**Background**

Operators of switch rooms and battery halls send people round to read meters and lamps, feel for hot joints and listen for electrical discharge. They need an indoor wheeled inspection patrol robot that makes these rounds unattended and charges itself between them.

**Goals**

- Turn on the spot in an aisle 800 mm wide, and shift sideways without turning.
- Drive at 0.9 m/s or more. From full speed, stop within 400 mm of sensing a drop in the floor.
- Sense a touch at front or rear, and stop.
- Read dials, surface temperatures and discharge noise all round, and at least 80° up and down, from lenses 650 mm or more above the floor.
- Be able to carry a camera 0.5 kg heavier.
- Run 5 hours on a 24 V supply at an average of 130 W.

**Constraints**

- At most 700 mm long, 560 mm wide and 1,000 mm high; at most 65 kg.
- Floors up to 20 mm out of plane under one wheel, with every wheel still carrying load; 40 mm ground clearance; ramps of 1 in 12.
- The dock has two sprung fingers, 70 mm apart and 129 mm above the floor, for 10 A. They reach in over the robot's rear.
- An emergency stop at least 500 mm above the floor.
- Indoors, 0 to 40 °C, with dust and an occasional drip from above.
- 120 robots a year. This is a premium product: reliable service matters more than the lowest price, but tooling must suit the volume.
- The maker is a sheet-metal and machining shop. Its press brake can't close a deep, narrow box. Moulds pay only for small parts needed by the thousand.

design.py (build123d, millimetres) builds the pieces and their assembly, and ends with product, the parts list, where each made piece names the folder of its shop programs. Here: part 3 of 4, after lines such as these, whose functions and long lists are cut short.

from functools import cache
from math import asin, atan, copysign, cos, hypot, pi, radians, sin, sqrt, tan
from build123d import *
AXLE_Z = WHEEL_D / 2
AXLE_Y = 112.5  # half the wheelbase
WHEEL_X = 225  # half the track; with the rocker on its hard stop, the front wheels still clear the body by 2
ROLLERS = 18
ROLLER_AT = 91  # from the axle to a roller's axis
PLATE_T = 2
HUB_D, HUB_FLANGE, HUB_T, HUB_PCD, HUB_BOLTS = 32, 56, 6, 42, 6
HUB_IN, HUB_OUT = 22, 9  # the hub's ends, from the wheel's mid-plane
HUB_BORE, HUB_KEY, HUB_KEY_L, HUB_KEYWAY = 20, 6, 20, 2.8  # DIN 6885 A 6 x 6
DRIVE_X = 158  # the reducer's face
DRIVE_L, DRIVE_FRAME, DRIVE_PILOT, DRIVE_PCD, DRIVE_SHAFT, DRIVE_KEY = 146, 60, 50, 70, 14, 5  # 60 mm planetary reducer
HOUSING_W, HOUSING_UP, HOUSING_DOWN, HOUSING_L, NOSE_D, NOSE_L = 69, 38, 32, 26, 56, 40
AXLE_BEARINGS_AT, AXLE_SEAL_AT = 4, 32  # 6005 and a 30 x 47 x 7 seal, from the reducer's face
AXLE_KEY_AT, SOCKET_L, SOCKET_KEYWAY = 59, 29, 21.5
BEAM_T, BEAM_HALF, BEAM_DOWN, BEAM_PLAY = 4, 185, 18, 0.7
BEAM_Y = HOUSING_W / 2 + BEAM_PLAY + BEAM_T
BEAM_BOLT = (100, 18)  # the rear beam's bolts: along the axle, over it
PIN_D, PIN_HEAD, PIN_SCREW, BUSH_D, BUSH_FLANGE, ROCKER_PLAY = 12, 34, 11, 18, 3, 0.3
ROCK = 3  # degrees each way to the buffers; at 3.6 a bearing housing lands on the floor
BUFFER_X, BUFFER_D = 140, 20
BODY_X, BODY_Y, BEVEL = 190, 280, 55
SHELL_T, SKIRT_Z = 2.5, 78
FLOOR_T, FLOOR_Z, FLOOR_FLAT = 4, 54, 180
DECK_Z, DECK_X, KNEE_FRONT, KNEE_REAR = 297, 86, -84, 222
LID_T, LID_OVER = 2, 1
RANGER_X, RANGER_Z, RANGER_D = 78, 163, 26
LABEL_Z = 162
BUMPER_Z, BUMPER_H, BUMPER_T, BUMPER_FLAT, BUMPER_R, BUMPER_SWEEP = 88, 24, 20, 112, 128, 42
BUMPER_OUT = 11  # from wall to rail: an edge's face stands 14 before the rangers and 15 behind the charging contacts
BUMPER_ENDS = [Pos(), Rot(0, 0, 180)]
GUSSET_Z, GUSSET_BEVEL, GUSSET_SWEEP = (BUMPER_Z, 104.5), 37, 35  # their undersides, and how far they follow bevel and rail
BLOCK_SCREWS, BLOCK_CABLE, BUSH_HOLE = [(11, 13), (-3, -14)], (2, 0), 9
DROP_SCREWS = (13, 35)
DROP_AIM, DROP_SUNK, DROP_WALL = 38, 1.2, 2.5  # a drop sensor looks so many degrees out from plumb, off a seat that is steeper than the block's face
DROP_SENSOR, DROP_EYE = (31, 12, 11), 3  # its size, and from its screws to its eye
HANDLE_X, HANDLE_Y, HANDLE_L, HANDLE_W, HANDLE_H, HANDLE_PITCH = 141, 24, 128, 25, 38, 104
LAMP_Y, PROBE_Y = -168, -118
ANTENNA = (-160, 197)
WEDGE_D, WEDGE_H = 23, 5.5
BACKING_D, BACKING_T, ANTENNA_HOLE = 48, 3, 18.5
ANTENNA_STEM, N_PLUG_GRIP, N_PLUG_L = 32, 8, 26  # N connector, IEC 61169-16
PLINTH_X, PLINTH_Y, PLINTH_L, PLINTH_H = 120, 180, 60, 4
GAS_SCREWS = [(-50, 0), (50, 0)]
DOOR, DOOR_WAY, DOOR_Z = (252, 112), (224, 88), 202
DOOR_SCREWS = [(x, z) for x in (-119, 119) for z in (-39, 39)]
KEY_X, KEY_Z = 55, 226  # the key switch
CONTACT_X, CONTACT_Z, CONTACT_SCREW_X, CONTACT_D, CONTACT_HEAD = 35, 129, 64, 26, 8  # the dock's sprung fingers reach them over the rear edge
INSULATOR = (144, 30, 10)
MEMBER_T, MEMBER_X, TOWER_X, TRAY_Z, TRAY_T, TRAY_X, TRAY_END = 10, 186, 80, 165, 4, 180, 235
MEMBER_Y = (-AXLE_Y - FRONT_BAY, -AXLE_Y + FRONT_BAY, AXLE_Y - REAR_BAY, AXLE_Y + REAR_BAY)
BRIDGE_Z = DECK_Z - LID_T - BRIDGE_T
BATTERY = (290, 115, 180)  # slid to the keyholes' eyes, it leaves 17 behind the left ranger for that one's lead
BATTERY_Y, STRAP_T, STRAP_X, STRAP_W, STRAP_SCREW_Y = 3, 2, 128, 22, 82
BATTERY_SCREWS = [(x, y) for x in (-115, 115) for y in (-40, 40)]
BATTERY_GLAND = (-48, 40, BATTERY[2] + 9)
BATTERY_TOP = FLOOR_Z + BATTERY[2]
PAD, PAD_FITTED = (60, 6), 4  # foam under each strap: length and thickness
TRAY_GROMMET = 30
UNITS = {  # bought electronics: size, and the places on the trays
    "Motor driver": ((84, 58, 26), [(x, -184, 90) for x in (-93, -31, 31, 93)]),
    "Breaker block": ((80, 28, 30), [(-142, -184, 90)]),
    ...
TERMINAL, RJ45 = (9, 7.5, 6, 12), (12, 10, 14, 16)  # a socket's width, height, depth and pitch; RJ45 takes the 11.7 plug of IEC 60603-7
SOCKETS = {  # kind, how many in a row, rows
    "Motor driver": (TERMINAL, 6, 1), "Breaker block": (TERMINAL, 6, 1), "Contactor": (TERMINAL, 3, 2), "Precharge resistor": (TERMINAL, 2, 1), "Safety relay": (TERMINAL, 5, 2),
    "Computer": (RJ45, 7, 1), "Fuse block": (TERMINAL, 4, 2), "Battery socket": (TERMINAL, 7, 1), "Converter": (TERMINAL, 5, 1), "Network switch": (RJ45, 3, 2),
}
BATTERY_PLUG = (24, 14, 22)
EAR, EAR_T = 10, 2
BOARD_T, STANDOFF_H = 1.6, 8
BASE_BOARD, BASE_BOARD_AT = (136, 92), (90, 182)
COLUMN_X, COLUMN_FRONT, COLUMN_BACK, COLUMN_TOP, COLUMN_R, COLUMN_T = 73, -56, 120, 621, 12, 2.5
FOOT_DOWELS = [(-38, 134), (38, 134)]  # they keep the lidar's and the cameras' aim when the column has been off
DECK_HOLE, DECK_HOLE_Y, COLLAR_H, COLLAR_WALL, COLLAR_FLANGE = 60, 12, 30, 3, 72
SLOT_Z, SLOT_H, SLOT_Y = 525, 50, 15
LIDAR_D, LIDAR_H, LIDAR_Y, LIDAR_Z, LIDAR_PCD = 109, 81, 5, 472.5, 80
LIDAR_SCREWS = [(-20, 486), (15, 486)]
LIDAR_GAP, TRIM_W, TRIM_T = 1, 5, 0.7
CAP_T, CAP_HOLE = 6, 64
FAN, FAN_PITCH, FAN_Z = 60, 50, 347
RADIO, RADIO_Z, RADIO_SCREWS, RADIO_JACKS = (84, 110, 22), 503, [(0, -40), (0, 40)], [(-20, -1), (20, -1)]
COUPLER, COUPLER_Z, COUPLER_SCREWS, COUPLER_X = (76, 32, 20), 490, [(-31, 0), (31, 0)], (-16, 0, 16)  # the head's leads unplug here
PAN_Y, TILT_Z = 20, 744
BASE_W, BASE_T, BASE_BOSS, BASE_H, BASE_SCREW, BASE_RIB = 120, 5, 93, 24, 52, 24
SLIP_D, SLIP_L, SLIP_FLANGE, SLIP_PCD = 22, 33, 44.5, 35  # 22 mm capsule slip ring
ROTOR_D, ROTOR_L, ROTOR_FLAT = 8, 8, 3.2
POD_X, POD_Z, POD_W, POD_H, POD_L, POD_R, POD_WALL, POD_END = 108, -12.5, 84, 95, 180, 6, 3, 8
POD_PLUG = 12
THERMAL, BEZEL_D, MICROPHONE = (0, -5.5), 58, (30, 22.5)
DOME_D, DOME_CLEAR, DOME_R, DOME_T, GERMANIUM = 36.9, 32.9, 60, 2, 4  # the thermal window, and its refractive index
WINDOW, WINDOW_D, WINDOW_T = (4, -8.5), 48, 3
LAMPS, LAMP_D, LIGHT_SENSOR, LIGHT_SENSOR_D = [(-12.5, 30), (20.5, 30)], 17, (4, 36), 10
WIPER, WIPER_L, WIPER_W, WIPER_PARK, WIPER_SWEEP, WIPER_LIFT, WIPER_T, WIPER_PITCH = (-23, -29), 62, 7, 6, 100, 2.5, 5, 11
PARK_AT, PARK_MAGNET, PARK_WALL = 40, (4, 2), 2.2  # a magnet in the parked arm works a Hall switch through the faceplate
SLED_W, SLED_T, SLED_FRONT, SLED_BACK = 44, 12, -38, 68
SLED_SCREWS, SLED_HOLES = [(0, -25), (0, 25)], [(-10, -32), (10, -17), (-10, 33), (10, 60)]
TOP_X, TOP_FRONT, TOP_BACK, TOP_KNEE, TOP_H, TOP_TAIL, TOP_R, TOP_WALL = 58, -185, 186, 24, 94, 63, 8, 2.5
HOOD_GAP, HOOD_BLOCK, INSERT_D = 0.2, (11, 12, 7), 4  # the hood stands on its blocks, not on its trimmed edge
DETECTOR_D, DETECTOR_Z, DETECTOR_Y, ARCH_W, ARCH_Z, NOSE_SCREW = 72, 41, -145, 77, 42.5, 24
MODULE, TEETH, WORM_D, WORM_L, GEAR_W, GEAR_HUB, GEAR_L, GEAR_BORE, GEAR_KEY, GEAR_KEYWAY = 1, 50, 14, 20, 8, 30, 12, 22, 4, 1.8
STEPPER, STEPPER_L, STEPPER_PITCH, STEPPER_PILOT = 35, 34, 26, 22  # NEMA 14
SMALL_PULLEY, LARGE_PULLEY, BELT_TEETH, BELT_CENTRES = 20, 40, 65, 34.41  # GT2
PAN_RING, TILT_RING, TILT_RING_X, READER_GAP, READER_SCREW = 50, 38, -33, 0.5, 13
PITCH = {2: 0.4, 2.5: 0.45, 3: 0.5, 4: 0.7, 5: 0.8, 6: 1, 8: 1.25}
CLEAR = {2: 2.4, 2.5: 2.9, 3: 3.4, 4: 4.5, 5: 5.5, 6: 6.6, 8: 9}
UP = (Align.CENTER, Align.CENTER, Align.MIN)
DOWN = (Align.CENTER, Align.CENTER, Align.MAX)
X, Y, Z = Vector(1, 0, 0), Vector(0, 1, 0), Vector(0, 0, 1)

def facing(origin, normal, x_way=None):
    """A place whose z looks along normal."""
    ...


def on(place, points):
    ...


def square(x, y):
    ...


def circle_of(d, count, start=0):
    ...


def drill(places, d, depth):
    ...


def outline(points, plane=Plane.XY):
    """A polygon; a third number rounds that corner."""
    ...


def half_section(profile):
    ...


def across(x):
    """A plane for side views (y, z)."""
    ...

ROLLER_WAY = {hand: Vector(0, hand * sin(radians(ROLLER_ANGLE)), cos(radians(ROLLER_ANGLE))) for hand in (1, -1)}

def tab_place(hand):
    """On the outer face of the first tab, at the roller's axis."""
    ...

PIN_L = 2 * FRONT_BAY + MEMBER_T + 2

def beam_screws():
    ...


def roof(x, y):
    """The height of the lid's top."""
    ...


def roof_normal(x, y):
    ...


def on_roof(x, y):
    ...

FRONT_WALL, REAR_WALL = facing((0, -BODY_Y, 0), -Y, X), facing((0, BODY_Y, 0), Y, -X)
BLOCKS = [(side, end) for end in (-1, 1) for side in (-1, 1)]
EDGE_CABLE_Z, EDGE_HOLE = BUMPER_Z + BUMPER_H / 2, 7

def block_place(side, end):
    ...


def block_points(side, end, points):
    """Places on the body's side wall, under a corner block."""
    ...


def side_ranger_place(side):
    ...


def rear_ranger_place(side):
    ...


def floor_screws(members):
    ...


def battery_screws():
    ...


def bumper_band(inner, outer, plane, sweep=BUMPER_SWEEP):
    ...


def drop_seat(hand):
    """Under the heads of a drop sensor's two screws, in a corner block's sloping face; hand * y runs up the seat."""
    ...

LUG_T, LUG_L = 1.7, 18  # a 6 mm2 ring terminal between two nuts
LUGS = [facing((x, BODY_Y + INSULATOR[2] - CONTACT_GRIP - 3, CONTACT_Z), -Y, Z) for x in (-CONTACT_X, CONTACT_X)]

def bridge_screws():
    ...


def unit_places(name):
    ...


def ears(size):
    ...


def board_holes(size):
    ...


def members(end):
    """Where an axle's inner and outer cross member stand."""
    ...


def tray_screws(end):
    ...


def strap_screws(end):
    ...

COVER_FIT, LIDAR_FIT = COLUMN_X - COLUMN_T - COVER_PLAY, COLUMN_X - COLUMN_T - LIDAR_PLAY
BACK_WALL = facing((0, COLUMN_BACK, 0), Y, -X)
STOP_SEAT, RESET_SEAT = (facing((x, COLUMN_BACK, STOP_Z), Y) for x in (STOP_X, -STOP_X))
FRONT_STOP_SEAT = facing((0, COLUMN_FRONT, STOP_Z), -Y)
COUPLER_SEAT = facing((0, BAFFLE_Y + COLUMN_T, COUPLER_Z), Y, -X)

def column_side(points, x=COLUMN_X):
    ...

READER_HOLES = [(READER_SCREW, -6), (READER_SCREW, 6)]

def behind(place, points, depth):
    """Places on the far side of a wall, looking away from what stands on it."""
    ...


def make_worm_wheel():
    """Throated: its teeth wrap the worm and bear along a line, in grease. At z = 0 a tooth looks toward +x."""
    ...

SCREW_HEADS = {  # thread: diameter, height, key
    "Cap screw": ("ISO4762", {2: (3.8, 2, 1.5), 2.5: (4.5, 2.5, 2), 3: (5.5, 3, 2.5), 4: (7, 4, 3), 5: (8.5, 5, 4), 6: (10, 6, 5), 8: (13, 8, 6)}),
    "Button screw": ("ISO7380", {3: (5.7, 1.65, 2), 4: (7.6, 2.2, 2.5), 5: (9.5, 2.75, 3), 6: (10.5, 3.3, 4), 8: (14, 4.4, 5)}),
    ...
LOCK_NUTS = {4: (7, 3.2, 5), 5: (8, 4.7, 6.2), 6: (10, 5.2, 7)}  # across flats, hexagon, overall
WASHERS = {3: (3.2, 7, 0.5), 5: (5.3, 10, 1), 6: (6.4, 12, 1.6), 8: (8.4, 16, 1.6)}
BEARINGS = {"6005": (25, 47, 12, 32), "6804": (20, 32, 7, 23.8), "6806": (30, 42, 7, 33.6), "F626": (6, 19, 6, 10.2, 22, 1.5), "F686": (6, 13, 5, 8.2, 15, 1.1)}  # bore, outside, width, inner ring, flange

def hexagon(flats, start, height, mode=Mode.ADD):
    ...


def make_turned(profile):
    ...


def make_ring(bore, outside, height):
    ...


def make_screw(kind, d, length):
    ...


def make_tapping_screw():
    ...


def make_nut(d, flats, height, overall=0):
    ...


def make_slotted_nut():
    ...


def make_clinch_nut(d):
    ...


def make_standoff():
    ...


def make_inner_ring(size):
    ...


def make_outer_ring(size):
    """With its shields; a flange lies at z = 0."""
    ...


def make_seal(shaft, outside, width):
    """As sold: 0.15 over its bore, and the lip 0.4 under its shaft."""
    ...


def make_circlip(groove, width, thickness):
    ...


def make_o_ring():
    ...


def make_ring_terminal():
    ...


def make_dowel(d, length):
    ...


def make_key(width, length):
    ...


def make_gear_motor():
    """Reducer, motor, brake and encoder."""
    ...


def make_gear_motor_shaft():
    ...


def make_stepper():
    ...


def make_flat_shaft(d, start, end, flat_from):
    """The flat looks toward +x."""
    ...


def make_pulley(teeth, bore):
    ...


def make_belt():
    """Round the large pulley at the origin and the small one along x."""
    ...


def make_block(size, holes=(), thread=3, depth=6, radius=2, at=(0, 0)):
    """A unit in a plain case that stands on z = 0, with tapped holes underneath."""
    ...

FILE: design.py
def sockets(name):
    (*_, pitch), count, rows = SOCKETS[name]
    return [(pitch * (k - (count - 1) / 2), side * (UNITS[name][0][1] / 2 - 7)) for side in (-1, 1)[:rows] for k in range(count)]


def make_unit(name, fins=0):
    """An electronics case with two screw ears, and its sockets along the edges of its top."""
    size = UNITS[name][0]
    with BuildPart() as case:
        Box(*size, align=UP)
        Box(size[0] + 2 * EAR, 14, EAR_T, align=UP)
        drill(on(Pos(0, 0, EAR_T), ears(size)), CLEAR[4], EAR_T)
        with Locations(*on(Pos(0, 0, size[2]), sockets(name))):
            Box(*SOCKETS[name][0][:3], align=DOWN, mode=Mode.SUBTRACT)
        if fins:
            with Locations((0, 7, size[2])):
                with GridLocations(0, (size[1] - 16) / fins, 1, fins):
                    Box(size[0], 3, 5, align=DOWN, mode=Mode.SUBTRACT)
    return case.part


def jack(size, x, end):
    return facing((x, end * size[1] / 2, size[2] / 2), Y * end)


def make_wall_unit(size, screws, jacks):
    """Screwed to a wall from behind, with its sockets in its ends."""
    with BuildPart() as case:
        add(make_block(size, screws, 4, 8))
        with Locations(*[jack(size, *at) for at in jacks]):
            Box(*RJ45[:3], align=DOWN, mode=Mode.SUBTRACT)
    return case.part


def make_battery():
    x, y, z = BATTERY_GLAND
    with BuildPart() as battery:
        Box(*BATTERY, align=UP)
        fillet(battery.edges(), 4)
        with Locations((x, y, BATTERY[2])):  # its leads leave this hood to the rear
            Box(20, 30, 2 * (z - BATTERY[2]), align=(Align.CENTER, Align.MAX, Align.MIN))
        drill(behind(Pos(), BATTERY_SCREWS, 0), 5, 10)
    return battery.part


def make_battery_plug():
    with BuildPart() as plug:
        add(make_block(BATTERY_PLUG))
        with GridLocations(TERMINAL[3], 0, 2, 1):
            Box(TERMINAL[0] - 0.1, TERMINAL[1] - 0.1, TERMINAL[2] - 0.5, align=DOWN)
    return plug.part


def make_drop_sensor(holes):
    """It looks along +y."""
    with BuildPart() as sensor:
        add(make_block(DROP_SENSOR, holes, radius=1, at=(0, DROP_EYE - DROP_SENSOR[1] / 2)))
        drill([facing((0, DROP_EYE, DROP_SENSOR[2] / 2), Y)], 6, 0.5)
    return sensor.part


def make_antenna_foot():
    with BuildPart() as foot:
        revolve(half_section([(0, -ANTENNA_STEM), (16, -ANTENNA_STEM), (16, 0), (17, 0), (17, 18), (25, 18, 1), (25, 52, 0.5), (0, 52)]), Axis.Z)
        hexagon(19, 0, 15)
    return foot.part


def make_antenna_plug():
    """Its cable leaves along +x."""
    with BuildPart() as plug:
        revolve(half_section([(16, 0), (20, 0, 0.5), (20, -15, 0.5), (14, -15), (14, -N_PLUG_L, 1), (0, -N_PLUG_L), (0, -N_PLUG_GRIP), (16, -N_PLUG_GRIP)]), Axis.Z)
        with Locations(facing((0, 0, 5 - N_PLUG_L), X)):
            Cylinder(3, 18, align=UP)
    return plug.part


def make_lidar_trim():
    """Round the front of the hole in the lower shelf."""
    hole = LIDAR_D + 2 * LIDAR_GAP
    with BuildPart() as trim:
        revolve(half_section([(hole - 2 * TRIM_T, -COLUMN_T), (hole, -COLUMN_T), (hole, 0), (hole + 2 * TRIM_W, 0), (hole + 2 * TRIM_W, 2 * TRIM_T, 0.6), (hole - 2 * TRIM_T, 2 * TRIM_T, 0.6)]), Axis.Z)
        split(bisect_by=Plane.XZ, keep=Keep.TOP)
    return trim.part


def make_germanium_window():
    """A meniscus of no power: the camera's own lens alone forms the image."""
    back_r = DOME_R - DOME_T * (GERMANIUM - 1) / GERMANIUM
    rise = DOME_R - sqrt(DOME_R ** 2 - (DOME_CLEAR / 2) ** 2)
    hollow = sqrt(back_r ** 2 - (back_r - rise) ** 2)
    with BuildPart() as window:
        with BuildSketch(Plane.XZ):
            with BuildLine():
                Polyline((hollow, 0), (DOME_D / 2, 0), (DOME_D / 2, DOME_T), (DOME_CLEAR / 2, DOME_T))
                RadiusArc((DOME_CLEAR / 2, DOME_T), (0, DOME_T + rise), -DOME_R)
                Line((0, DOME_T + rise), (0, rise))
                RadiusArc((0, rise), (hollow, 0), back_r)
            make_face()
        revolve(axis=Axis.Z)
    return window.part


def make_handle():
    half = HANDLE_L / 2
    with BuildPart() as handle:
        arch = [(-half, 0), (-half + 15, HANDLE_H, 5), (half - 15, HANDLE_H, 5), (half, 0), (half - 22, 0), (half - 27, HANDLE_H - 10, 8), (27 - half, HANDLE_H - 10, 8), (22 - half, 0)]
        extrude(outline(arch, across(0)), amount=HANDLE_W / 2, both=True)
        fillet([e for e in handle.edges() if abs(abs(e.center().X) - HANDLE_W / 2) < 0.01 and e.center().Z > 0.1], 2)
        screws = on(Pos(0, 0, HANDLE_H), [(0, -HANDLE_PITCH / 2), (0, HANDLE_PITCH / 2)])
        drill(screws, CLEAR[6], HANDLE_H)
        drill(screws, 11, HANDLE_H - 12)
    return handle.part

def make_safety_edge():
    with BuildPart() as edge:
        extrude(bumper_band(SHELL_T, SHELL_T + BUMPER_T, Plane.XY.offset(BUMPER_Z)), amount=BUMPER_H)
        outer = [e for e in edge.edges() if abs(e.center().Z - BUMPER_Z - BUMPER_H / 2) > 5 and e.length > BUMPER_R * radians(BUMPER_SWEEP) + 10 and (e.geom_type == GeomType.CIRCLE or e.center().Y < -BODY_Y - BUMPER_OUT - 10)]
        fillet(outer, 6)
        extrude(bumper_band(SHELL_T + 7, SHELL_T + 9, Plane.XY.offset(BUMPER_Z + BUMPER_H)), amount=-1.2, mode=Mode.SUBTRACT)
        with Locations(FRONT_WALL * Pos(0, EDGE_CABLE_Z, BUMPER_OUT + SHELL_T)):  # its cable's sleeve, through rail and wall
            Cylinder(EDGE_HOLE / 2 - 0.1, BUMPER_OUT + 3 * SHELL_T, align=DOWN)
    return edge.part


def make_lamp_dome():
    with BuildPart() as dome:
        with Locations((0, 0, 12)):
            Cylinder(24, 25, align=UP)
        fillet(dome.edges().sort_by(Axis.Z)[-1], 20)
    return dome.part


def make_fan():
    with BuildPart() as fan:
        with BuildSketch():
            RectangleRounded(FAN, FAN, 4)
            Circle(FAN / 2 - 1.5, mode=Mode.SUBTRACT)
            Circle(13)
            with PolarLocations(20, 7):
                Rectangle(19, 2.5, rotation=20)
        extrude(amount=15)
        drill(on(Pos(0, 0, 15), square(FAN_PITCH / 2, FAN_PITCH / 2)), CLEAR[4], 15)
    return fan.part


def make_fan_guard():
    with BuildPart() as guard:
        with BuildSketch():
            RectangleRounded(FAN, FAN, 4)
            with GridLocations(0, 7, 1, 6):
                SlotOverall(40, 5.5, mode=Mode.SUBTRACT)
        extrude(amount=1)
        drill(on(Pos(0, 0, 1), square(FAN_PITCH / 2, FAN_PITCH / 2)), CLEAR[4], 1)
    return guard.part


def make_lidar():
    with BuildPart() as lidar:
        revolve(half_section([(0, 0), (LIDAR_D, 0, 1), (LIDAR_D, 27), (LIDAR_D - 2, 28), (LIDAR_D - 9, LIDAR_H - 3), (LIDAR_D - 9, LIDAR_H, 1), (0, LIDAR_H)]), Axis.Z)
        drill(behind(Pos(), circle_of(LIDAR_PCD, 4, 45), 0), 4, 9)
    return lidar.part


def make_slip_ring():
    with BuildPart() as ring:
        revolve(half_section([(0, -2.5), (SLIP_FLANGE, -2.5), (SLIP_FLANGE, 0), (SLIP_D, 0), (SLIP_D, SLIP_L), (8.1, SLIP_L), (8.1, SLIP_L - 6), (0, SLIP_L - 6)]), Axis.Z)
        drill(on(Pos(), circle_of(SLIP_PCD, 3, 60)), CLEAR[3], 2.5)
    return ring.part


def make_slip_ring_rotor():
    with BuildPart() as rotor:
        with Locations((0, 0, SLIP_L - 6)):
            Cylinder(ROTOR_D / 2, ROTOR_L + 6, align=UP)
        with Locations((0, ROTOR_FLAT, SLIP_L + 1)):
            Box(ROTOR_D, ROTOR_D, ROTOR_L, align=(Align.CENTER, Align.MIN, Align.MIN), mode=Mode.SUBTRACT)
    return rotor.part


def make_camera(centre, width, lens):
    """On a sled: the body stands on z = 0, and the lens looks toward -y."""
    x, z = centre[0], centre[1] + POD_H / 2 - POD_WALL - SLED_T
    front = POD_END - POD_L / 2 + 1
    with BuildPart() as camera:
        with Locations((x, -26.5, 0)):
            Box(width, 31, 2 * z, align=UP)
        with Locations(facing((x, front, z), Y)):
            add(make_turned([(0, 1), (lens - 12, 4), (lens - 6, 0), (lens, 0), (lens, 40), (0, 40)]))
        drill(behind(Pos(), SLED_HOLES[:2], 0), 3, 6)
    return camera.part


def make_detector():
    """On a sled."""
    front, z = TOP_FRONT - 3 - DETECTOR_Y, DETECTOR_Z - SLED_T
    with BuildPart() as detector:
        with Locations(facing((0, front, z), -Y)):
            Cylinder(DETECTOR_D / 2, 118, align=DOWN)
        split(bisect_by=Plane.XY, keep=Keep.TOP)
        drill(behind(Pos(), SLED_HOLES[::3], 0), 3, 6)
        drill(on(facing((0, front, z), -Y), circle_of(2 * NOSE_SCREW, 2)), 2.5, 9)
    return detector.part


def make_wiper_motor():
    with BuildPart() as motor:
        Cylinder(8, 38, align=DOWN)
        drill([Pos()], 4.1, 8)
        drill(on(Pos(), circle_of(WIPER_PITCH, 2)), 2, 5)
    return motor.part


# ---------------------------------------------------------------- parts list
WHITE, IVORY, BLUE, BLACK = "#e6e6de paint", "#dcd8cc paint", "#2c45b8 paint", "#1c1c1e paint"
SHEET, BILLET, SHAFT_STEEL = "aluminium 5052-H32", "aluminium 6061-T6", "steel C45"
MADE = {  # name: material, finish; the function is make_<name>, the folder <name>
    "Right hand plate": ("stainless steel 304", "stainless steel"), "Left hand plate": ("stainless steel 304", "stainless steel"),
    "Roller": ("TPU", "#4a4744 plastic"), "Roller sleeve": ("PA6", "black plastic"), "Roller spacer": ("stainless steel 304", "stainless steel"), "Wheel hub": (BILLET, "aluminium"),
    "Stub axle": (SHAFT_STEEL, "blackened steel"), "Bearing housing": (BILLET, "aluminium"), "Axle beam": ("mild steel S235", BLACK), "Rocker pin": (SHAFT_STEEL, "blackened steel"),
    "Body shell": (SHEET, BLUE), "Rear wall": (SHEET, BLUE), "Service door": (SHEET, BLUE), "Floor": (SHEET, BLUE), "Battery hatch": (SHEET, BLUE),
    "Bumper rail": (SHEET, BLUE), "Bumper gusset": (SHEET, BLUE), "Lid": (SHEET, WHITE), "Lid front": (SHEET, WHITE), "Lid rear": (SHEET, WHITE), "Deck collar": ("PA12", "#242426 plastic"),
    "Antenna wedge": ("PA12", "#b8b8b0 plastic"), "Antenna backing": (SHEET, "aluminium"), "Plinth": ("PA12", WHITE), "Corner block A": ("PA12", "#242426 plastic"), "Corner block B": ("PA12", "#242426 plastic"),
    "Rating plate": (SHEET, "#202020 paint"), "Contact block": ("acetal (POM)", "black plastic"), "Charging contact": ("copper", "nickel"),
    "Inner cross member": (BILLET, "aluminium"), "Outer cross member": (BILLET, "aluminium"), "Bridge": ("mild steel S235", "zinc steel"),
    "Front tray": (SHEET, "aluminium"), "Rear tray": (SHEET, "aluminium"), "Battery strap": (SHEET, "aluminium"), "Battery pad": ("foam", "black foam"),
    "Column shell": (SHEET, WHITE), "Column side": (SHEET, WHITE), "Column back": (SHEET, WHITE), "Column foot": (SHEET, WHITE), "Column cap": (SHEET, WHITE), "Lidar shelf": (SHEET, WHITE),
    "Lidar bracket": (SHEET, BLACK), "Rear cover": (SHEET, WHITE),
    "Pan base": ("aluminium A356", IVORY), "Pan spindle": (SHAFT_STEEL, "nickel"), "Pan cartridge": (BILLET, "aluminium"), "Centre housing": (BILLET, IVORY), "Housing cover": (BILLET, IVORY),
    "Pan spacer": (SHAFT_STEEL, "blackened steel"), "Lead guide": ("PA12", "#242426 plastic"), "Cable bush": ("PA12", "#242426 plastic"),
    "Worm": (SHAFT_STEEL, "polished steel"), "Pan worm bracket": (BILLET, "aluminium"), "Tilt worm bracket": (BILLET, "aluminium"), "Bearing retainer": (BILLET, "aluminium"),
    "Tilt shaft": (SHAFT_STEEL, "nickel"), "Tilt cartridge": (BILLET, "aluminium"), "Pod hub": (BILLET, "aluminium"), "Pod tube": ("aluminium 6063-T6", IVORY),
    "Pod back plate": (BILLET, IVORY), "Thermal faceplate": (BILLET, IVORY), "Camera faceplate": (BILLET, IVORY), "Lens bezel": (BILLET, "#26262a paint"),
    "Wiper arm": (BILLET, BLACK), "Wiper blade": ("rubber EPDM", "black rubber"), "Sled": (BILLET, "aluminium"),
    "Top spacer": (SHEET, "black anodised aluminium"), "Top gasket": ("foam", "black foam"), "Dust wall": ("foam", "black foam"),
    "Top plate": (BILLET, IVORY), "Hood": ("ABS", IVORY), "Hood block": ("ABS", "white plastic"), "Detector nose": ("acetal (POM)", "#22232a plastic"),
    "Base board": ("FR4", "green"), "Head board": ("FR4", "green"),
}
SHAPES, PIECES = {}, {}


def thread(d, start, end, male=False, pitch=None):
    return {"male": male, "d": d, "pitch": pitch or PITCH[d], "from": list(start), "to": list(end)}


def stem(d, pitch, depth):
    return [thread(d, (0, 0, -0.5), (0, 0, -depth), True, pitch)]


def tapped(d, points, depth):
    return [thread(d, (x, y, 0), (x, y, depth)) for x, y in points]


def buy(name, shape, what, material=None, finish=None, grams=None, **more):
    """Lists a bought piece, and gives its name."""
    SHAPES[name] = shape
    PIECES[name] = {key: value for key, value in dict(bought=what, material=material, finish=finish, grams=grams, **more).items() if value}
    return name


def screw(kind, d, length):
    return buy(f"{kind} M{d}x{length}", lambda: make_screw(kind, d, length), f"{SCREW_HEADS[kind][0]} M{d}x{length}", finish="stainless steel")


def lock_nut(d):
    return buy(f"Lock nut M{d}", lambda: make_nut(d, *LOCK_NUTS[d]), f"ISO10511 M{d}", finish="stainless steel")


def panel_nut(d, pitch, flats, height=3):
    return buy(f"Panel nut M{d}", lambda: make_nut(d, flats, height), f"hex lock nut M{d}x{pitch}, {flats} across flats", "brass", "nickel", threads=[thread(d, (0, 0, 0), (0, 0, height), pitch=pitch)])


def washer(d):
    return buy(f"Washer M{d}", lambda: make_ring(*WASHERS[d]), f"ISO7089 M{d}", finish="stainless steel")


def clinch_nut(d):
    return buy(f"Clinch nut M{d}", lambda: make_clinch_nut(d), f"CLINCH M{d}")


def key(width, length):
    """Tapped into a P9 seat, and shut in by its hub."""
    return buy(f"Key {width}x{length}", lambda: make_key(width, length), f"parallel key DIN6885 A {width} x {width} x {length}, steel C45", SHAFT_STEEL, "steel")


def dowel(d, length):
    return buy(f"Dowel {d}x{length}", lambda: make_dowel(d, length), f"ISO2338 {d}x{length}", finish="ground steel")


def circlip(d, groove, width, thickness):
    return buy(f"Circlip {d}", lambda: make_circlip(groove, width, thickness), f"shaft circlip DIN 471 {d} x {thickness}", "spring steel", "blackened steel", flexible=True)


def seal(shaft, outside, width):
    return buy(f"Lip seal {shaft}", lambda: make_seal(shaft, outside, width), f"radial lip seal {shaft} x {outside} x {width}, NBR", "rubber", "black rubber", round(outside * width / 25))


def grommet(hole, panel):
    bore, rim = hole - min(hole / 4, 6), hole + min(hole / 5, 6)
    profile = [(bore, -1.5), (rim, -1.5), (rim, 0), (hole, 0), (hole, panel), (rim, panel), (rim, panel + 1.5), (bore, panel + 1.5)]
    return buy(f"Grommet {hole}", lambda: make_turned(profile), f"rubber grommet for a {hole} mm hole, {hole} x {bore:g}, {panel} mm panel", "rubber", "black rubber")


def list_pieces():
    for name, (material, finish) in MADE.items():
        folder = name.lower().replace(" ", "_")
        SHAPES[name], PIECES[name] = globals()["make_" + folder], {"folder": folder, "material": material, "finish": finish}
    PIECES["Column shell"]["inside"] = BLACK
    for size, (bore, outside, width, *_) in BEARINGS.items():
        what = f"BEARING {size}" if size in ("6005", "6804") else f"ball bearing {size}, {bore} x {outside} x {width}, shielded"
        buy(f"Bearing {size} inner", lambda size=size: make_inner_ring(size), what, "bearing steel 100Cr6", "steel")
        buy(f"Bearing {size} outer", lambda size=size: make_outer_ring(size), what, "bearing steel 100Cr6", "steel")
    buy("Roller bolt", lambda: make_screw("Button screw", 4, 60), "button head axle bolt M4 x 60, plain shank", "stainless steel 304", "stainless steel", threads=[thread(4, (0, 0, -51.5), (0, 0, -60), True)])
    buy("Hub washer", lambda: make_ring(8.4, 23, 4), "hardened heavy washer DIN 6340 M8, 23 x 4", SHAFT_STEEL, "zinc steel")
    buy("Tapping screw", make_tapping_screw, "TAPPING 2.9x9.5")
    buy("Insert M3", lambda: make_turned([(3, 0), (INSERT_D, 0), (INSERT_D, -6), (3, -6)]), "INSERT M3x6")
    buy("Standoff", make_standoff, "male-female hexagon standoff M3 x 8 + 6", "brass", "brass", threads=[thread(3, (0, 0, 0), (0, 0, -6), True), thread(3, (0, 0, STANDOFF_H), (0, 0, 2))])
    buy("Spindle nut", make_slotted_nut, "slotted nut KM4, M20 x 1, with a locking patch", SHAFT_STEEL, "blackened steel", threads=[thread(20, (0, 0, 0), (0, 0, 6), pitch=1)])
    buy("Rocker bush", lambda: make_turned([(PIN_D, -5), (BUSH_D + 0.04, -5), (BUSH_D + 0.04, 0), (24, 0), (24, BUSH_FLANGE), (PIN_D, BUSH_FLANGE)]), "flanged sintered bush 12 x 18 x 8, flange 24 x 3", "sintered bronze", "bronze")
    buffer = TRAY_Z - AXLE_Z - (HOUSING_UP + BEAM_T) / cos(radians(ROCK)) - (BUFFER_X + BUFFER_D / 2) * tan(radians(ROCK))
    buy("Buffer", lambda: make_turned([(0, buffer), (BUFFER_D, buffer), (BUFFER_D, 0), (6, 0), (6, -16), (0, -16)]), "rubber buffer 20 x 13.5 with M6 stud", "rubber", "black rubber", 12, threads=stem(6, 1, 16))
    buy("Ring terminal", make_ring_terminal, "bare ring terminal 6 mm2, M6", "copper", "tin")
    buy("Lidar trim", make_lidar_trim, "self-adhesive rubber edge trim, angle 6 x 4, from the roll", "rubber EPDM", "black rubber")
    buy("Wiper seal", make_o_ring, "ORING 4x1.5", "rubber NBR", "black rubber")
    buy("Park magnet", lambda: make_turned([(0, 0), (PARK_MAGNET[0], 0, 0.15), (*PARK_MAGNET, 0.15), (0, PARK_MAGNET[1])]), "MAGNET 4x2", finish="nickel")
    buy("Park switch", lambda: make_turned([(0, 0), (4, 0), (4, 12), (0, 12)]), "Hall switch in a 4 mm sleeve, 3.3 V, 5 mT, open drain", "PBT", "black plastic", 0.5)
    buy("Pod plug", lambda: make_turned([(0, -POD_WALL - 1), (POD_PLUG - 0.8, -POD_WALL - 1, 0.5), (POD_PLUG - 0.8, -POD_WALL), (POD_PLUG - 2, -POD_WALL), (POD_PLUG - 2, 0), (POD_PLUG + 1, 0), (POD_PLUG + 1, 0.8), (0, 0.8)]), "breather plug for a 10 mm hole", "rubber", "black rubber")

    what = "brushless planetary gear motor 60 mm, 24 V 100 W, 30:1, 100 rpm, 8.5 N m, with encoder and a spring brake of 4 N m at the output"
    buy("Gear motor", make_gear_motor, what, "steel", "#303236 paint", 1950, threads=tapped(5, circle_of(DRIVE_PCD, 4, 45), -11))
    buy("Gear motor shaft", make_gear_motor_shaft, what, "steel", "ground steel", 55)
    what = "hybrid stepper motor NEMA 14, 34 long, 1 A, 2.7 ohm, 4.3 mH, 0.18 N m, 5 mm shaft with a flat"
    buy("Head stepper", make_stepper, what, "laminated steel", "black paint", 170, threads=tapped(3, square(STEPPER_PITCH / 2, STEPPER_PITCH / 2), -5))
    buy("Head stepper shaft", lambda: make_flat_shaft(5, -10, 24, 8), what, "stainless steel 303", "ground steel", 6)
    what = "planetary gear motor 16 mm, 12 V, 27 rpm, 0.2 N m, two-channel encoder 3.3 V"
    buy("Wiper motor", make_wiper_motor, what, "steel", "steel", 34, threads=tapped(2, circle_of(WIPER_PITCH, 2), -5))
    buy("Wiper motor shaft", lambda: make_flat_shaft(4, -8, POD_END + WIPER_LIFT + WIPER_T + 0.5, POD_END + 1), what, "steel", "ground steel", 2)
    buy("Worm wheel", make_worm_wheel, "throated bronze worm wheel, module 1, 50 teeth, right hand, for a single-start worm of 14 mm, bore 22 H7 with keyway 4", "phosphor bronze", "bronze")
    for name, teeth, bore in (("Motor pulley", SMALL_PULLEY, 5), ("Worm pulley", LARGE_PULLEY, 6)):
        buy(name, lambda teeth=teeth, bore=bore: make_pulley(teeth, bore), f"timing pulley GT2, {teeth} teeth, 6 mm belt, bore {bore}", "aluminium 6061", "aluminium", threads=[thread(3, (bore / 2, 0, 3.7), (7.7, 0, 3.7))])
    buy("Belt", make_belt, f"timing belt round-tooth 2 mm, 6 wide, endless, {2 * BELT_TEETH} long, {BELT_TEETH} teeth", "rubber", "black rubber", 1, flexible=True)
    buy("Pan encoder ring", lambda: make_turned([(GEAR_BORE, 0), (33, 0), (33, 0.5), (PAN_RING, 0.5), (PAN_RING, 4), (GEAR_BORE, 4)]), "absolute magnetic encoder ring 50 x 22", "steel", "blackened steel")
    buy("Tilt encoder ring", lambda: make_ring(GEAR_BORE + 0.04, TILT_RING, 4), "absolute magnetic encoder ring 38 x 22", "steel", "blackened steel")
    buy("Encoder reader", lambda: make_block((18, 18, 18), READER_HOLES, depth=7, radius=1, at=(9, 0)), "magnetic encoder reader, absolute 16 bit, 5 V, SSI at 3.3 V", "zinc", "zinc", 18, threads=tapped(3, READER_HOLES, 7))
    what = "capsule slip ring 22 mm, 18 ways, 2 A, with Ethernet"
    buy("Slip ring", make_slip_ring, what, "PA6", "black plastic", 32)
    buy("Slip ring rotor", make_slip_ring_rotor, what, "PA6", "black plastic", 4)

    what = "LiFePO4 battery 25.6 V 30 Ah with 60 A protection board, thermistor, RS-485 charge gauge and a fused one-way charge port"
    buy("Battery", make_battery, what, "ABS", "#27303c plastic", 7500, threads=tapped(5, BATTERY_SCREWS, 10))
    connector = "latching battery connector, plug and socket: two 60 A, two 15 A and three data contacts, keyed and finger-safe"
    buy("Battery plug", make_battery_plug, connector, "PBT", "grey plastic", 30)
    for name, what, material, finish, grams, fins in (
            ("Motor driver", "brushless servo driver 24 V, 10 A, 20 A peak, CAN, two-channel safe torque off, brake output", "aluminium", "#1e1e20 paint", 190, 6),
            ("Breaker block", "distribution block 60 A with negative bus and four self-resetting 15 A breakers", "PBT", "black plastic", 110, 0),
            ("Contactor", "DC contactor 60 A, 12 V coil with diode, mirror contact", "PBT", "grey plastic", 160, 0),
            ("Precharge resistor", "wirewound resistor 10 ohm 25 W in an aluminium case", "aluminium", "gold anodised aluminium", 18, 0),
            ("Fuse block", "fuse block with negative bus and three blade fuses: 50 A, 10 A and 1 A", "PBT", "black plastic", 70, 0),
            ("Battery socket", connector, "PBT", "grey plastic", 60, 0),
            ("Safety relay", "programmable two-channel safety relay 12 V, with five inputs (stop, two 8k2 safety edges, reset, feedback), five safety contacts of 6 A and one signal contact", "PA6", "yellow plastic", 170, 0),
            ("Computer", "industrial computer 12 V 25 W, passively cooled, Ethernet and 3.3 V serial port", "aluminium", "#55585c paint", 850, 12),
            ("Converter", "DC converter 24 V to 12 V, 100 W, current limited", "aluminium", "aluminium", 200, 4),
            ("Network switch", "Ethernet switch, 5 ports, two with passive PoE, 12 V 3 W", "aluminium", "#2f3b52 paint", 140, 0)):
        buy(name, lambda name=name, fins=fins: make_unit(name, fins), what, material, finish, grams)
    buy("Radio", lambda: make_wall_unit(RADIO, RADIO_SCREWS, RADIO_JACKS), "Wi-Fi client bridge 12 V 6 W", "aluminium", "grey paint", 260, threads=tapped(4, RADIO_SCREWS, 8))
    buy("Head coupler", lambda: make_wall_unit(COUPLER, COUPLER_SCREWS, [(x, end) for x in COUPLER_X for end in (-1, 1)]), "coupler block for two RJ45 and one latching 6-way plug of 3 A",
        "PA6", "black plastic", 40, threads=tapped(4, COUPLER_SCREWS, 8))
    buy("Fan", make_fan, "axial fan 60 x 60 x 15, 12 V 1.5 W", "PBT", "black plastic", 35)
    buy("Fan guard", make_fan_guard, "finger guard for a 60 mm fan", "steel", "chrome", 8)
    buy("Lidar", make_lidar, "16-line lidar, 109 x 81, 12 V 12 W, Ethernet", "aluminium", "#14161f paint", 870, threads=tapped(4, circle_of(LIDAR_PCD, 4, 45), 9))
    buy("Ranger", lambda: make_turned([(0, -36), (16, -36), (16, -14), (18, -14), (18, 0), (RANGER_D, 0), (RANGER_D, 19, 1), (RANGER_D - 6, 19), (RANGER_D - 6, 18), (0, 18)]), "ultrasonic ranger M18, 0.1 to 1 m, 12 V, RS-485", "PBT", "#17171a plastic", 40, threads=stem(18, 1, 14))
    buy("Side ranger", lambda: make_turned([(0, -16), (18, -16), (18, 0), (RANGER_D, 0), (RANGER_D, 1.5, 0.7), (0, 1.5)]), "flush ultrasonic ranger M18, 0.1 to 1 m, 12 V, RS-485", "PBT", "#17171a plastic", 20, threads=stem(18, 1, 14))
    holes = [(x - sum(DROP_SCREWS) / 2, 0) for x in DROP_SCREWS]
    buy("Drop sensor", lambda: make_drop_sensor(holes), "time-of-flight drop sensor, 8 x 8 zones over 60 x 60 deg, 15 frames a second, 5 V, open-drain output", "ABS", "black plastic", 8, threads=tapped(3, holes, 6))
    buy("Gas sensor", lambda: make_block((160, 50, 38), GAS_SCREWS, 4, 12, 6), "gas and smoke sensor box, 12 V 2 W, RS-485", "ABS", "#1f1f21 plastic", 260, threads=tapped(4, GAS_SCREWS, 12))
    buy("Safety edge", make_safety_edge, "pressure-sensitive safety edge 24 x 20, 8k2, switches at 3 mm and gives 12 mm, self-adhesive", "rubber EPDM", "#2c2c2e rubber", 170)
    buy("Handle", make_handle, "bridge handle, 104 mm centres, M6", "PA6-GF30", "#1d1d1d plastic", 55)
    what = "signal lamp 50 mm with buzzer, LED, 12 V 2 W, amber"
    buy("Lamp base", lambda: make_turned([(0, -18), (22, -18), (22, 0), (50, 0, 1), (50, 12), (0, 12)]), what, "PC", "#c8551e plastic", 25, threads=stem(22, 1.5, 18))
    buy("Lamp dome", make_lamp_dome, what, "PC", "#ffe9c4 plastic", 15)
    buy("Climate probe", lambda: make_turned([(0, -16), (12, -16), (12, 0), (17, 0), (17, 5), (13, 5), (13, 39, 1), (0, 39)]), "temperature and humidity probe M12, 5 V", "brass", "#e9a63c plastic", 25, threads=stem(12, 1, 16))
    what = "glass fibre rod antenna 2.4 GHz, 235 long, N bulkhead"
    buy("Antenna foot", make_antenna_foot, what, "brass", "chrome", 70, threads=stem(16, 1, ANTENNA_STEM))
    buy("Antenna rod", lambda: make_turned([(0, 52), (22, 52), (22, 216), (0, 216)]), what, "glass fibre", "#4b4d50 paint", 50)
    buy("Antenna cap", lambda: make_turned([(0, 216), (25, 216, 0.5), (25, 235, 1.5), (0, 235)]), what, "aluminium", "chrome", 12)
    buy("Antenna plug", make_antenna_plug, "right-angle N plug for RG316 cable", "brass", "nickel", 35, threads=[thread(16, (0, 0, 0), (0, 0, -N_PLUG_GRIP), pitch=1)])
    what = "latching mushroom emergency stop switch for a 22 mm hole, one-piece body with plug, two NC contacts"
    buy("Emergency stop", lambda: make_turned([(0, -42), (21, -42), (21, -14), (22, -14), (22, 0), (29.5, 0), (29.5, 11), (16.1, 11), (16.1, 0), (0, 0)]), what, "PA6", "yellow plastic", 42, threads=stem(22, 1.5, 14))
    buy("Emergency stop head", lambda: make_turned([(0, 5), (16, 5), (16, 24), (40, 24, 1), (40, 37, 4), (0, 39)]), what, "PA6", "red plastic", 14)
    buy("Reset button", lambda: make_turned([(0, -40), (21, -40), (21, -14), (22, -14), (22, 0), (29, 0), (29, 9, 1.5), (22, 9), (22, 8), (0, 8)]), "flush push button 22 mm, one-piece body with plug, one NO contact", "PA6", "#2a62c9 plastic", 25, threads=stem(22, 1.5, 14))
    buy("Key switch", lambda: make_turned([(0, -40), (21, -40), (21, -14), (22, -14), (22, 0), (29, 0), (29, 9, 1.5), (14, 9), (14, 11), (0, 11)]), "key switch 22 mm, one-piece body with plug, 10 A", "zinc", "chrome", 55, threads=stem(22, 1.5, 14))

    buy("Zoom camera", lambda: make_camera(WINDOW, 50, 44), "zoom camera block 1080p, 12 V 4 W", "aluminium", "#3c3844 paint", 230, threads=tapped(3, SLED_HOLES[:2], 6))
    buy("Thermal camera", lambda: make_camera(THERMAL, 46, 34), "thermal camera core 384 x 288 with lens, 12 V 2 W", "aluminium", "#202024 paint", 190, threads=tapped(3, SLED_HOLES[:2], 6))
    buy("Video encoder", lambda: make_block((42, 42, 20), SLED_HOLES[2:], at=(0, 46)), "network video encoder module with microphone preamplifier and audio codec, 12 V 2 W", "aluminium", "#1f5a35 paint", 45, threads=tapped(3, SLED_HOLES[2:], 6))
    buy("Germanium window", make_germanium_window, "germanium meniscus window 37 x 2, no power, coated for 8 to 14 um", "germanium", "#55566e paint", 11)
    buy("Camera window", lambda: make_turned([(0, 0), (WINDOW_D, 0), (WINDOW_D, WINDOW_T), (0, WINDOW_T)]), "coated glass window 48 x 3", "glass", "clear", 13)
    buy("Camera lamp", lambda: make_turned([(0, -13), (LAMP_D, -13), (LAMP_D, 0), (LAMP_D - 2, 0), (7, -3), (4, -1.5), (0, -1)]), "LED spot module 17 mm, 12 V 1 W, white", "aluminium", "chrome", 6)
    buy("Light sensor", lambda: make_turned([(0, -11), (LIGHT_SENSOR_D, -11), (LIGHT_SENSOR_D, 0), (6, 0), (5, -1), (0, -1)]), "photocell 10 mm", "PC", "#4a2c28 plastic", 1)
    buy("Microphone", lambda: make_turned([(0, -9), (4.1, -9), (4.1, 0), (0, 0)]), "electret microphone 4 mm", "aluminium", "black paint", 0.3)
    what = "ultrasonic partial discharge detector, 12 V 3 W, RS-485"
    front = TOP_FRONT - 3 - DETECTOR_Y
    buy("Detector", make_detector, what, "aluminium", "#22232a paint", 420, threads=tapped(3, SLED_HOLES[::3], 6) + [thread(2.5, (x, front, DETECTOR_Z - SLED_T), (x, front + 9, DETECTOR_Z - SLED_T)) for x in (-NOSE_SCREW, NOSE_SCREW)])
    buy("Detector probe", lambda: make_turned([(0, 0), (13, 0), (13, 32), (10, 32), (10, 22), (0, 22)]), what, "stainless steel 304", "chrome", 12)


# ---------------------------------------------------------------- putting it together
PLACES, BODIES, JOINS, JOINTS, COUPLES, DRIVES, STOPS, TYRES = {}, {"frame": []}, [], [], [], [], [], []
FLIP = Rot(180, 0, 0)
HEAD, BASE = Pos(0, PAN_Y, TILT_Z), Pos(0, PAN_Y, COLUMN_TOP)


def numbers(vector):
    return [round(v, 5) for v in Vector(vector)]


def way_of(place, local=Z):
    return (place * Pos(local)).position - place.position


def put(name, body, place):
    PLACES.setdefault(name, []).append(place)
    BODIES.setdefault(body, []).append(f"{name}-{len(PLACES[name])}")
    return BODIES[body][-1]


def step(steps, names, way, travel, **more):
    steps.append({"put": names, "from": numbers(way), "travel": travel, **more} if steps else {"put": names})


def fit(steps, name, body, places, way=None, travel=30, join=None, **more):
    """Puts copies of a piece in, each along its own z unless way says otherwise; join is (other copy, how)."""
    names, ways = [], {}
    for place in places if isinstance(places, list) else [places]:
        names.append(put(name, body, place))
        ways.setdefault(tuple(numbers(way_of(place) if way is None else way)), []).append(names[-1])
    for direction, together in ways.items():
        step(steps, together, direction, travel, **more)
    if join:
        JOINS.extend([copy, *join] for copy in names)
    return names if isinstance(places, list) else names[0]


def fit_screws(steps, kind, d, length, body, places, lift=0):
    """A screw that has no lock nut goes in with threadlocker."""
    return fit(steps, screw(kind, d, length), body, [place * Pos(0, 0, lift) for place in places], travel=length + 1)


def fit_unit(steps, parts, place, way, travel=50):
    """The parts of one bought unit, as (name, body)."""
    names = [put(name, body, place) for name, body in parts]
    step(steps, names, way, travel)
    return names


def fit_group(steps, name, inner, way, travel):
    steps.append({"group": name, "steps": inner})
    steps.append({"put": ["@" + name], "from": numbers(way), "travel": travel})


def fit_bearing(steps, size, bodies, place, way, housing):
    """Pressed into its housing; gives the inner ring."""
    outer, inner = fit_unit(steps, [(f"Bearing {size} outer", bodies[0]), (f"Bearing {size} inner", bodies[1])], place, way)
    JOINS.append([outer, housing, "press"])
    return inner


def fit_in_panel(steps, parts, place, thickness, nut):
    names = fit_unit(steps, parts, place, way_of(place))
    fit(steps, nut, "frame", place * Pos(0, 0, -thickness) * FLIP, travel=42)
    return names


def hinge(name, on_body, place, limits=None, moves=None, **more):
    JOINTS.append({"name": name, "type": "hinge", "on": on_body, "moves": moves or name, "at": numbers(place.position), "axis": numbers(way_of(place)), **({"range": limits} if limits else {}), **more})


def build_drive(wheel, carrier, side, y):
    """Gear motor, stub axle and bearings in their housing."""
    steps, out = [], X * side
    face = facing((side * DRIVE_X, y, AXLE_Z), out, Z)
    housing = fit(steps, "Bearing housing", carrier, facing(face.position, out, Y * side))
    rings = [fit_bearing(steps, "6005", (carrier, wheel), face * Pos(0, 0, AXLE_BEARINGS_AT + z), -out, housing) for z in (12, 0)]
    fit(steps, seal(30, 47, 7), carrier, face * Pos(0, 0, AXLE_SEAL_AT + 7) * FLIP, out, join=(housing, "press"))
    axle = fit(steps, "Stub axle", wheel, face, travel=50)
    JOINS.extend([ring, axle, "press"] for ring in rings)
    fit(steps, circlip(25, 23.9, 3, 1.2), wheel, face * Pos(0, 0, AXLE_BEARINGS_AT - 1.2), -out, join=(axle, "snap"))
    fit(steps, key(HUB_KEY, HUB_KEY_L), wheel, face * facing((HUB_BORE / 2 - 3.5, 0, AXLE_KEY_AT), X, Z), join=(axle, "press"))
    motor = fit_unit(steps, [("Gear motor", carrier), ("Gear motor shaft", wheel)], face, -out)
    fit_screws(steps, "Cap screw", 5, 35, carrier, on(face * Pos(0, 0, HOUSING_L), circle_of(DRIVE_PCD, 4, 45)))
    hinge(wheel, carrier, facing((side * WHEEL_X, y, AXLE_Z), X))
    DRIVES.append({"joint": wheel, "by": motor, "rated": 8.5, "peak": 17, "speed": 600, "brake": True})
    return steps


def build_wheel(wheel, centre, hand):
    steps, plate, tyre = [], "Right hand plate" if hand > 0 else "Left hand plate", []
    fit(steps, "Wheel hub", wheel, centre)
    fit(steps, plate, wheel, [centre, centre * FLIP], travel=40)
    bolts = on(centre * Pos(0, 0, HUB_T / 2 + PLATE_T), circle_of(HUB_PCD, HUB_BOLTS))
    fit_screws(steps, "Cap screw", 5, 18, wheel, bolts)
    fit(steps, lock_nut(5), wheel, [bolt * Pos(0, 0, -HUB_T - 2 * PLATE_T) * FLIP * Rot(0, 0, 30 - k * 360 / HUB_BOLTS) for k, bolt in enumerate(bolts)], travel=25)
    for k in range(ROLLERS):
        name, spoke, roller = f"{wheel} roller {k + 1}", centre * Rot(0, 0, k * 360 / ROLLERS), []
        axis = spoke * facing(X * ROLLER_AT, ROLLER_WAY[hand], X)
        sleeve = fit(roller, "Roller sleeve", name, axis)
        tyre.append(fit(roller, "Roller", name, axis, travel=50, join=(sleeve, "overmould")))
        fit(roller, "Roller spacer", wheel, axis, travel=50)
        fit_group(steps, name, roller, way_of(spoke, X), 30)
        fit(steps, "Roller bolt", wheel, spoke * tab_place(hand), travel=61)
        fit(steps, lock_nut(4), wheel, spoke * FLIP * tab_place(hand), travel=9)
        hinge(name, wheel, axis)
    TYRES.append([wheel, *tyre])
    return steps


def wheel_name(side, end):
    return f"{'front' if end < 0 else 'rear'} {'left' if side > 0 else 'right'} wheel"


def build_axle(end):
    """A beam between its two cross members; it is built on the bench, where every bolt is in reach."""
    steps, carrier, centre = [], "rocker" if end < 0 else "frame", Pos(0, end * AXLE_Y, AXLE_Z)
    beam = fit(steps, "Axle beam", carrier, centre)
    if end < 0:
        fit(steps, "Rocker bush", carrier, [centre * facing((0, side * BEAM_Y, 0), Y * side) for side in (-1, 1)], join=(beam, "press"))
    else:
        nuts = [centre * facing((x * BEAM_BOLT[0], side * (BEAM_Y - BEAM_T), BEAM_BOLT[1]), -Y * side) for x in (-1, 1) for side in (-1, 1)]
        fit(steps, clinch_nut(6), carrier, nuts, travel=10, join=(beam, "press"))
    for name, y, side in zip(("Inner cross member", "Outer cross member"), members(end), (-end, end)):
        fit(steps, name, "frame", Pos(0, y, 0), Y * side)
    if end < 0:
        pivot = facing((0, MEMBER_Y[1] + MEMBER_T / 2, AXLE_Z), Y, Z)
        fit(steps, "Rocker pin", "frame", pivot, travel=PIN_L + 2)
        fit_screws(steps, "Countersunk screw", 4, 12, "frame", [pivot * Pos(PIN_SCREW, 0, 3)])
        hinge("rocker", "frame", facing(centre.position, Y), [-ROCK, ROCK], holds_by="load")  # only an uneven floor swings it
    else:
        inner, outer = ([facing((x * BEAM_BOLT[0], y + side * MEMBER_T / 2, AXLE_Z + BEAM_BOLT[1]), Y * side) for x in (-1, 1)] for y, side in zip(members(end), (-1, 1)))
        fit_screws(steps, "Countersunk screw", 6, 18, "frame", inner)
        fit(steps, washer(6), "frame", outer, travel=10)
        fit_screws(steps, "Button screw", 6, 20, "frame", outer, 1.6)
    return steps

def build_body(steps):
    """The welded shell, and what sits in its walls."""
    shell = fit(steps, "Body shell", "frame", Pos())
    floor = fit(steps, "Floor", "frame", Pos(), -Z, 60, (shell, "weld"))  # TIG, from inside
    rear = []
    wall = fit(rear, "Rear wall", "frame", Pos(), join=(shell, "weld"))
    fit(rear, clinch_nut(4), "frame", behind(REAR_WALL * Pos(0, DOOR_Z), DOOR_SCREWS, SHELL_T), travel=5, join=(wall, "press"))
    fit_group(steps, "rear wall", rear, Y, 60)
    JOINS.append([floor, wall, "weld"])
    for end, carrier in zip(BUMPER_ENDS, (shell, wall)):
        out = way_of(end, -Y)
        gussets = fit(steps, "Bumper gusset", "frame", [end * Pos(0, 0, z) for z in GUSSET_Z], out, 50, (carrier, "weld"))
        rail = fit(steps, "Bumper rail", "frame", end, out, 50)
        JOINS.extend([gusset, rail, "weld"] for gusset in gussets)
        fit(steps, "Safety edge", "frame", end, out, 50, (rail, "glue"))
    fit(steps, "Rating plate", "frame", FRONT_WALL * Pos(0, LABEL_Z), join=(shell, "glue"))
    for x in (-RANGER_X, RANGER_X):
        fit_in_panel(steps, [("Ranger", "frame")], FRONT_WALL * Pos(x, RANGER_Z), SHELL_T, panel_nut(18, 1, 24))
    for side, end in BLOCKS:
        hand, block = -side * end, []
        place = block_place(side, end)
        fit(block, "Corner block A" if hand > 0 else "Corner block B", "frame", place)
        face = place * drop_seat(hand)
        fit(block, "Drop sensor", "frame", face * Pos(sum(DROP_SCREWS) / 2, 0, -DROP_WALL) * FLIP * Rot(0, 0, 180 * (hand < 0)), way_of(face, Y * -hand))
        fit_screws(block, "Button screw", 3, 8, "frame", on(face, [(x, 0) for x in DROP_SCREWS]))
        fit_group(steps, f"{wheel_name(side, end)} block", block, X * side, 30)
        fit(steps, "Tapping screw", "frame", [p * Pos(0, 0, -SHELL_T) * FLIP for p in block_points(side, end, BLOCK_SCREWS)], travel=11)
    for place in [at(side) for at in (side_ranger_place, rear_ranger_place) for side in (-1, 1)]:
        fit_in_panel(steps, [("Side ranger", "frame")], place, SHELL_T, panel_nut(18, 1, 24))
    block = REAR_WALL * Pos(0, CONTACT_Z)
    fit(steps, "Contact block", "frame", block)
    fit_screws(steps, "Countersunk screw", 4, 20, "frame", on(block, [(x, 0, INSULATOR[2]) for x in (-CONTACT_SCREW_X, CONTACT_SCREW_X)]))
    fit(steps, lock_nut(4), "frame", behind(block, [(-CONTACT_SCREW_X, 0), (CONTACT_SCREW_X, 0)], SHELL_T), travel=12)
    fit(steps, "Charging contact", "frame", on(block, [(x, 0, INSULATOR[2]) for x in (-CONTACT_X, CONTACT_X)]))
    fit(steps, buy("Thin nut M6", lambda: make_nut(6, 10, 3), "ISO4035 M6", finish="brass"), "frame", [lug * Pos(0, 0, -3) for lug in LUGS], travel=16)
    fit(steps, "Ring terminal", "frame", LUGS, travel=14)
    fit(steps, lock_nut(6), "frame", [lug * Pos(0, 0, LUG_T) for lug in LUGS], travel=12)


def build_chassis(steps):
    for end, name in ((-1, "front axle"), (1, "rear axle")):
        fit_group(steps, name, build_axle(end), Z, 250)
    fit_screws(steps, "Button screw", 5, 16, "frame", floor_screws(MEMBER_Y))
    for end, carrier in ((-1, "rocker"), (1, "frame")):
        for side in (-1, 1):  # through the side walls' windows
            fit_group(steps, wheel_name(side, end) + " drive", build_drive(wheel_name(side, end), carrier, side, end * AXLE_Y), X * side, BODY_X)
        # With its wheel off, a drive is unbolted and drawn out through its window; nothing above it comes off.
        fit_screws(steps, "Hex bolt", 6, 16, carrier, [Pos(0, end * AXLE_Y, AXLE_Z) * place for place in beam_screws()])
    for side, end in BLOCKS:
        wheel, centre = wheel_name(side, end), facing((side * WHEEL_X, end * AXLE_Y, AXLE_Z), X * side, Z)
        fit_group(steps, wheel, build_wheel(wheel, centre, -side * end), X * side, 80)  # like hands on each diagonal
        fit(steps, "Hub washer", wheel, centre * Pos(0, 0, HUB_OUT))
        fit_screws(steps, "Button screw", 8, 20, wheel, [centre * Pos(0, 0, HUB_OUT + 4)])


def fit_board(steps, name, body, place, size):
    fit(steps, "Standoff", body, on(place, board_holes(size)))
    fit(steps, name, body, place * Pos(0, 0, STANDOFF_H))
    fit_screws(steps, "Cap screw", 3, 6, body, on(place, board_holes(size)), STANDOFF_H + BOARD_T)


def build_electrics(steps):
    top = TRAY_Z + TRAY_T
    for end, name in ((-1, "Front tray"), (1, "Rear tray")):
        tray = []
        fit(tray, name, "frame", Pos())
        fit(tray, grommet(TRAY_GROMMET, TRAY_T), "frame", Pos(0, end * AXLE_Y, TRAY_Z))
        if end < 0:
            buffers = [Pos(x, -AXLE_Y, TRAY_Z) for x in (-BUFFER_X, BUFFER_X)]
            for side, buffer in zip((-1, 1), fit(tray, "Buffer", "frame", [place * FLIP for place in buffers])):
                STOPS.append({"joint": "rocker", "at": -side * ROCK, "between": ["Axle beam-1", buffer]})
            fit(tray, lock_nut(6), "frame", [place * Pos(0, 0, TRAY_T) for place in buffers])
        else:
            fit_board(tray, "Base board", "frame", Pos(*BASE_BOARD_AT, top), BASE_BOARD)
        for unit, (size, _) in UNITS.items():
            if places := [place for place in unit_places(unit) if place.position.Y * end > 0]:
                fit(tray, unit, "frame", places)
                fit_screws(tray, "Cap screw", 4, 6, "frame", [ear for place in places for ear in on(place, ears(size))], EAR_T)
        fit_group(steps, name.lower(), tray, Z, 160)
        fit_screws(steps, "Cap screw", 5, 16, "frame", tray_screws(end))
    for side in (-1, 1):
        hold = []
        strap = fit(hold, "Battery strap", "frame", Pos(side * STRAP_X, BATTERY_Y, top))
        fit(hold, "Battery pad", "frame", Pos(side * STRAP_X, BATTERY_Y, BATTERY_TOP + PAD_FITTED), -Z, 80, (strap, "glue"))
        fit_group(steps, f"strap {side + 2}", hold, Z, 130)
    fit_screws(steps, "Cap screw", 4, 6, "frame", strap_screws(-1) + strap_screws(1), STRAP_T)
    bridge = fit(steps, "Bridge", "frame", Pos(), travel=60)
    fit_screws(steps, "Countersunk screw", 5, 16, "frame", bridge_screws())
    fit(steps, dowel(6, 16), "frame", on(Pos(0, 0, BRIDGE_Z), FOOT_DOWELS), join=(bridge, "press"))


def build_battery():
    steps = []
    fit(steps, "Battery hatch", "frame", Pos())
    fit(steps, "Battery", "frame", Pos(0, BATTERY_Y, FLOOR_Z), travel=40)
    fit_screws(steps, "Countersunk screw", 5, 12, "frame", battery_screws())
    return steps


def battery_plug():
    """In the first two ways of its socket, behind the door."""
    (x, y), size = sockets("Battery socket")[0], UNITS["Battery socket"][0]
    return unit_places("Battery socket")[0] * Pos(x + TERMINAL[3] / 2, y, size[2])


def build_door():
    steps, door = [], REAR_WALL * Pos(0, DOOR_Z)
    fit(steps, "Service door", "frame", door)
    fit_in_panel(steps, [("Key switch", "frame")], door * Pos(-KEY_X, KEY_Z - DOOR_Z, SHELL_T), SHELL_T, panel_nut(22, 1.5, 27))
    return steps


def antenna_plug():
    return Pos(*ANTENNA, roof(*ANTENNA) + WEDGE_H - ANTENNA_STEM + N_PLUG_GRIP)


def build_lid():
    steps = []
    lid = fit(steps, "Lid", "frame", Pos())
    for name, way in (("Lid front", -Y), ("Lid rear", Y)):  # TIG, in a jig, before the powder coat
        fit(steps, name, "frame", Pos(), way, join=(lid, "weld"))
    fit(steps, "Deck collar", "frame", Pos(0, DECK_HOLE_Y, DECK_Z), join=(lid, "glue"))
    fit_in_panel(steps, [("Lamp base", "frame"), ("Lamp dome", "frame")], on_roof(0, LAMP_Y), LID_T, panel_nut(22, 1.5, 27))
    fit_in_panel(steps, [("Climate probe", "frame")], on_roof(0, PROBE_Y), LID_T, panel_nut(12, 1, 15))
    foot, stack = Pos(*ANTENNA, roof(*ANTENNA) + WEDGE_H), 2 * WEDGE_H + (LID_T + BACKING_T) / roof_normal(*ANTENNA).Z
    fit(steps, "Antenna wedge", "frame", foot)
    JOINS.append([*fit_unit(steps, [(f"Antenna {part}", "frame") for part in ("foot", "rod", "cap")], foot, Z)[1:], "glue"])  # bonded by its maker
    fit(steps, "Antenna backing", "frame", on_roof(*ANTENNA) * Pos(-1.3, 0, -LID_T), -Z)
    fit(steps, "Antenna wedge", "frame", foot * Pos(0, 0, -stack) * Rot(0, 180, 0))
    fit(steps, panel_nut(16, 1, 19), "frame", foot * Pos(0, 0, -stack) * FLIP)
    fit(steps, "Antenna plug", "frame", antenna_plug(), -Z, 12)
    deck = Pos(0, PLINTH_Y, DECK_Z)
    fit(steps, "Plinth", "frame", deck)
    fit(steps, "Gas sensor", "frame", deck * Pos(0, 0, PLINTH_H))
    fit_screws(steps, "Button screw", 4, 16, "frame", behind(deck, GAS_SCREWS, LID_T))
    return steps


def inward(places, thickness):
    return [place * Pos(0, 0, -thickness) * FLIP for place in places]


def build_column():
    steps, top, lidar = [], [], []
    shell = fit(steps, "Column shell", "frame", Pos())
    fit(steps, "Column side", "frame", Pos(), X, join=(shell, "weld"))
    shelf = fit(steps, "Lidar shelf", "frame", Pos(0, 0, SLOT_Z - SLOT_H / 2), Y, 200, (shell, "weld"))  # TIG, ground flush outside
    fit(steps, "Lidar shelf", "frame", Pos(0, 0, SLOT_Z + SLOT_H / 2) * Rot(0, 180, 0), Y, 200, (shell, "weld"))
    cap = fit(top, "Column cap", "frame", Pos(0, 0, COLUMN_TOP), join=(shell, "weld"))
    fit(top, clinch_nut(6), "frame", behind(BASE, square(BASE_SCREW, BASE_SCREW), CAP_T), join=(cap, "press"))
    fit_group(steps, "column cap", top, Z, 30)
    fit(steps, "Column back", "frame", Pos(), Y, join=(shell, "weld"))
    fit(steps, "Column foot", "frame", Pos(0, 0, DECK_Z), -Z, join=(shell, "weld"))

    for name, seat_at in (("front stop", FRONT_STOP_SEAT), ("stop", STOP_SEAT)):
        stop = fit_in_panel(steps, [("Emergency stop", "frame"), ("Emergency stop head", name)], seat_at, COLUMN_T, panel_nut(22, 1.5, 27))
        JOINTS.append({"name": name, "type": "slide", "on": "frame", "moves": name, "at": numbers(seat_at.position), "axis": numbers(-way_of(seat_at)), "range": [0, 5], "holds_by": stop[::-1]})
    fit_in_panel(steps, [("Reset button", "frame")], RESET_SEAT, COLUMN_T, panel_nut(22, 1.5, 27))
    fit(steps, "Lidar trim", "frame", Pos(0, LIDAR_Y, SLOT_Z - SLOT_H / 2), travel=10, join=(shelf, "glue"))
    under = Pos(0, LIDAR_Y, LIDAR_Z)
    bracket = fit(lidar, "Lidar bracket", "frame", Pos(0, 0, LIDAR_Z))
    fit(lidar, clinch_nut(4), "frame", inward(column_side(LIDAR_SCREWS, LIDAR_FIT), COLUMN_T), travel=5, join=(bracket, "press"))
    fit(lidar, "Head coupler", "frame", COUPLER_SEAT)
    fit_screws(lidar, "Button screw", 4, 8, "frame", behind(COUPLER_SEAT, COUPLER_SCREWS, COLUMN_T))
    fit(lidar, "Lidar", "frame", under)
    fit_screws(lidar, "Cap screw", 4, 10, "frame", behind(under, circle_of(LIDAR_PCD, 4, 45), COLUMN_T))
    fit_group(steps, "lidar", lidar, -Z, 280)
    fit_screws(steps, "Cap screw", 4, 8, "frame", column_side(LIDAR_SCREWS))
    fan, holes = BACK_WALL * Pos(0, FAN_Z), square(FAN_PITCH / 2, FAN_PITCH / 2)
    fit(steps, "Fan", "frame", fan * Pos(0, 0, -COLUMN_T) * FLIP)
    fit(steps, "Fan guard", "frame", fan * Pos(0, 0, -COLUMN_T - 15) * FLIP, travel=10)
    fit_screws(steps, "Button screw", 4, 25, "frame", on(fan, holes))
    fit(steps, lock_nut(4), "frame", behind(fan, holes, COLUMN_T + 16), travel=10)

    # The head's core is screwed down while its covers are off, and the rest is built on it.
    flange = on(BASE * Pos(0, 0, BASE_T), square(BASE_SCREW, BASE_SCREW))
    fit_group(steps, "head core", build_head_core(), Z, 40)
    fit(steps, washer(6), "frame", flange, travel=10)
    fit_screws(steps, "Cap screw", 6, 16, "frame", flange, 1.6)
    build_head(steps)
    return steps
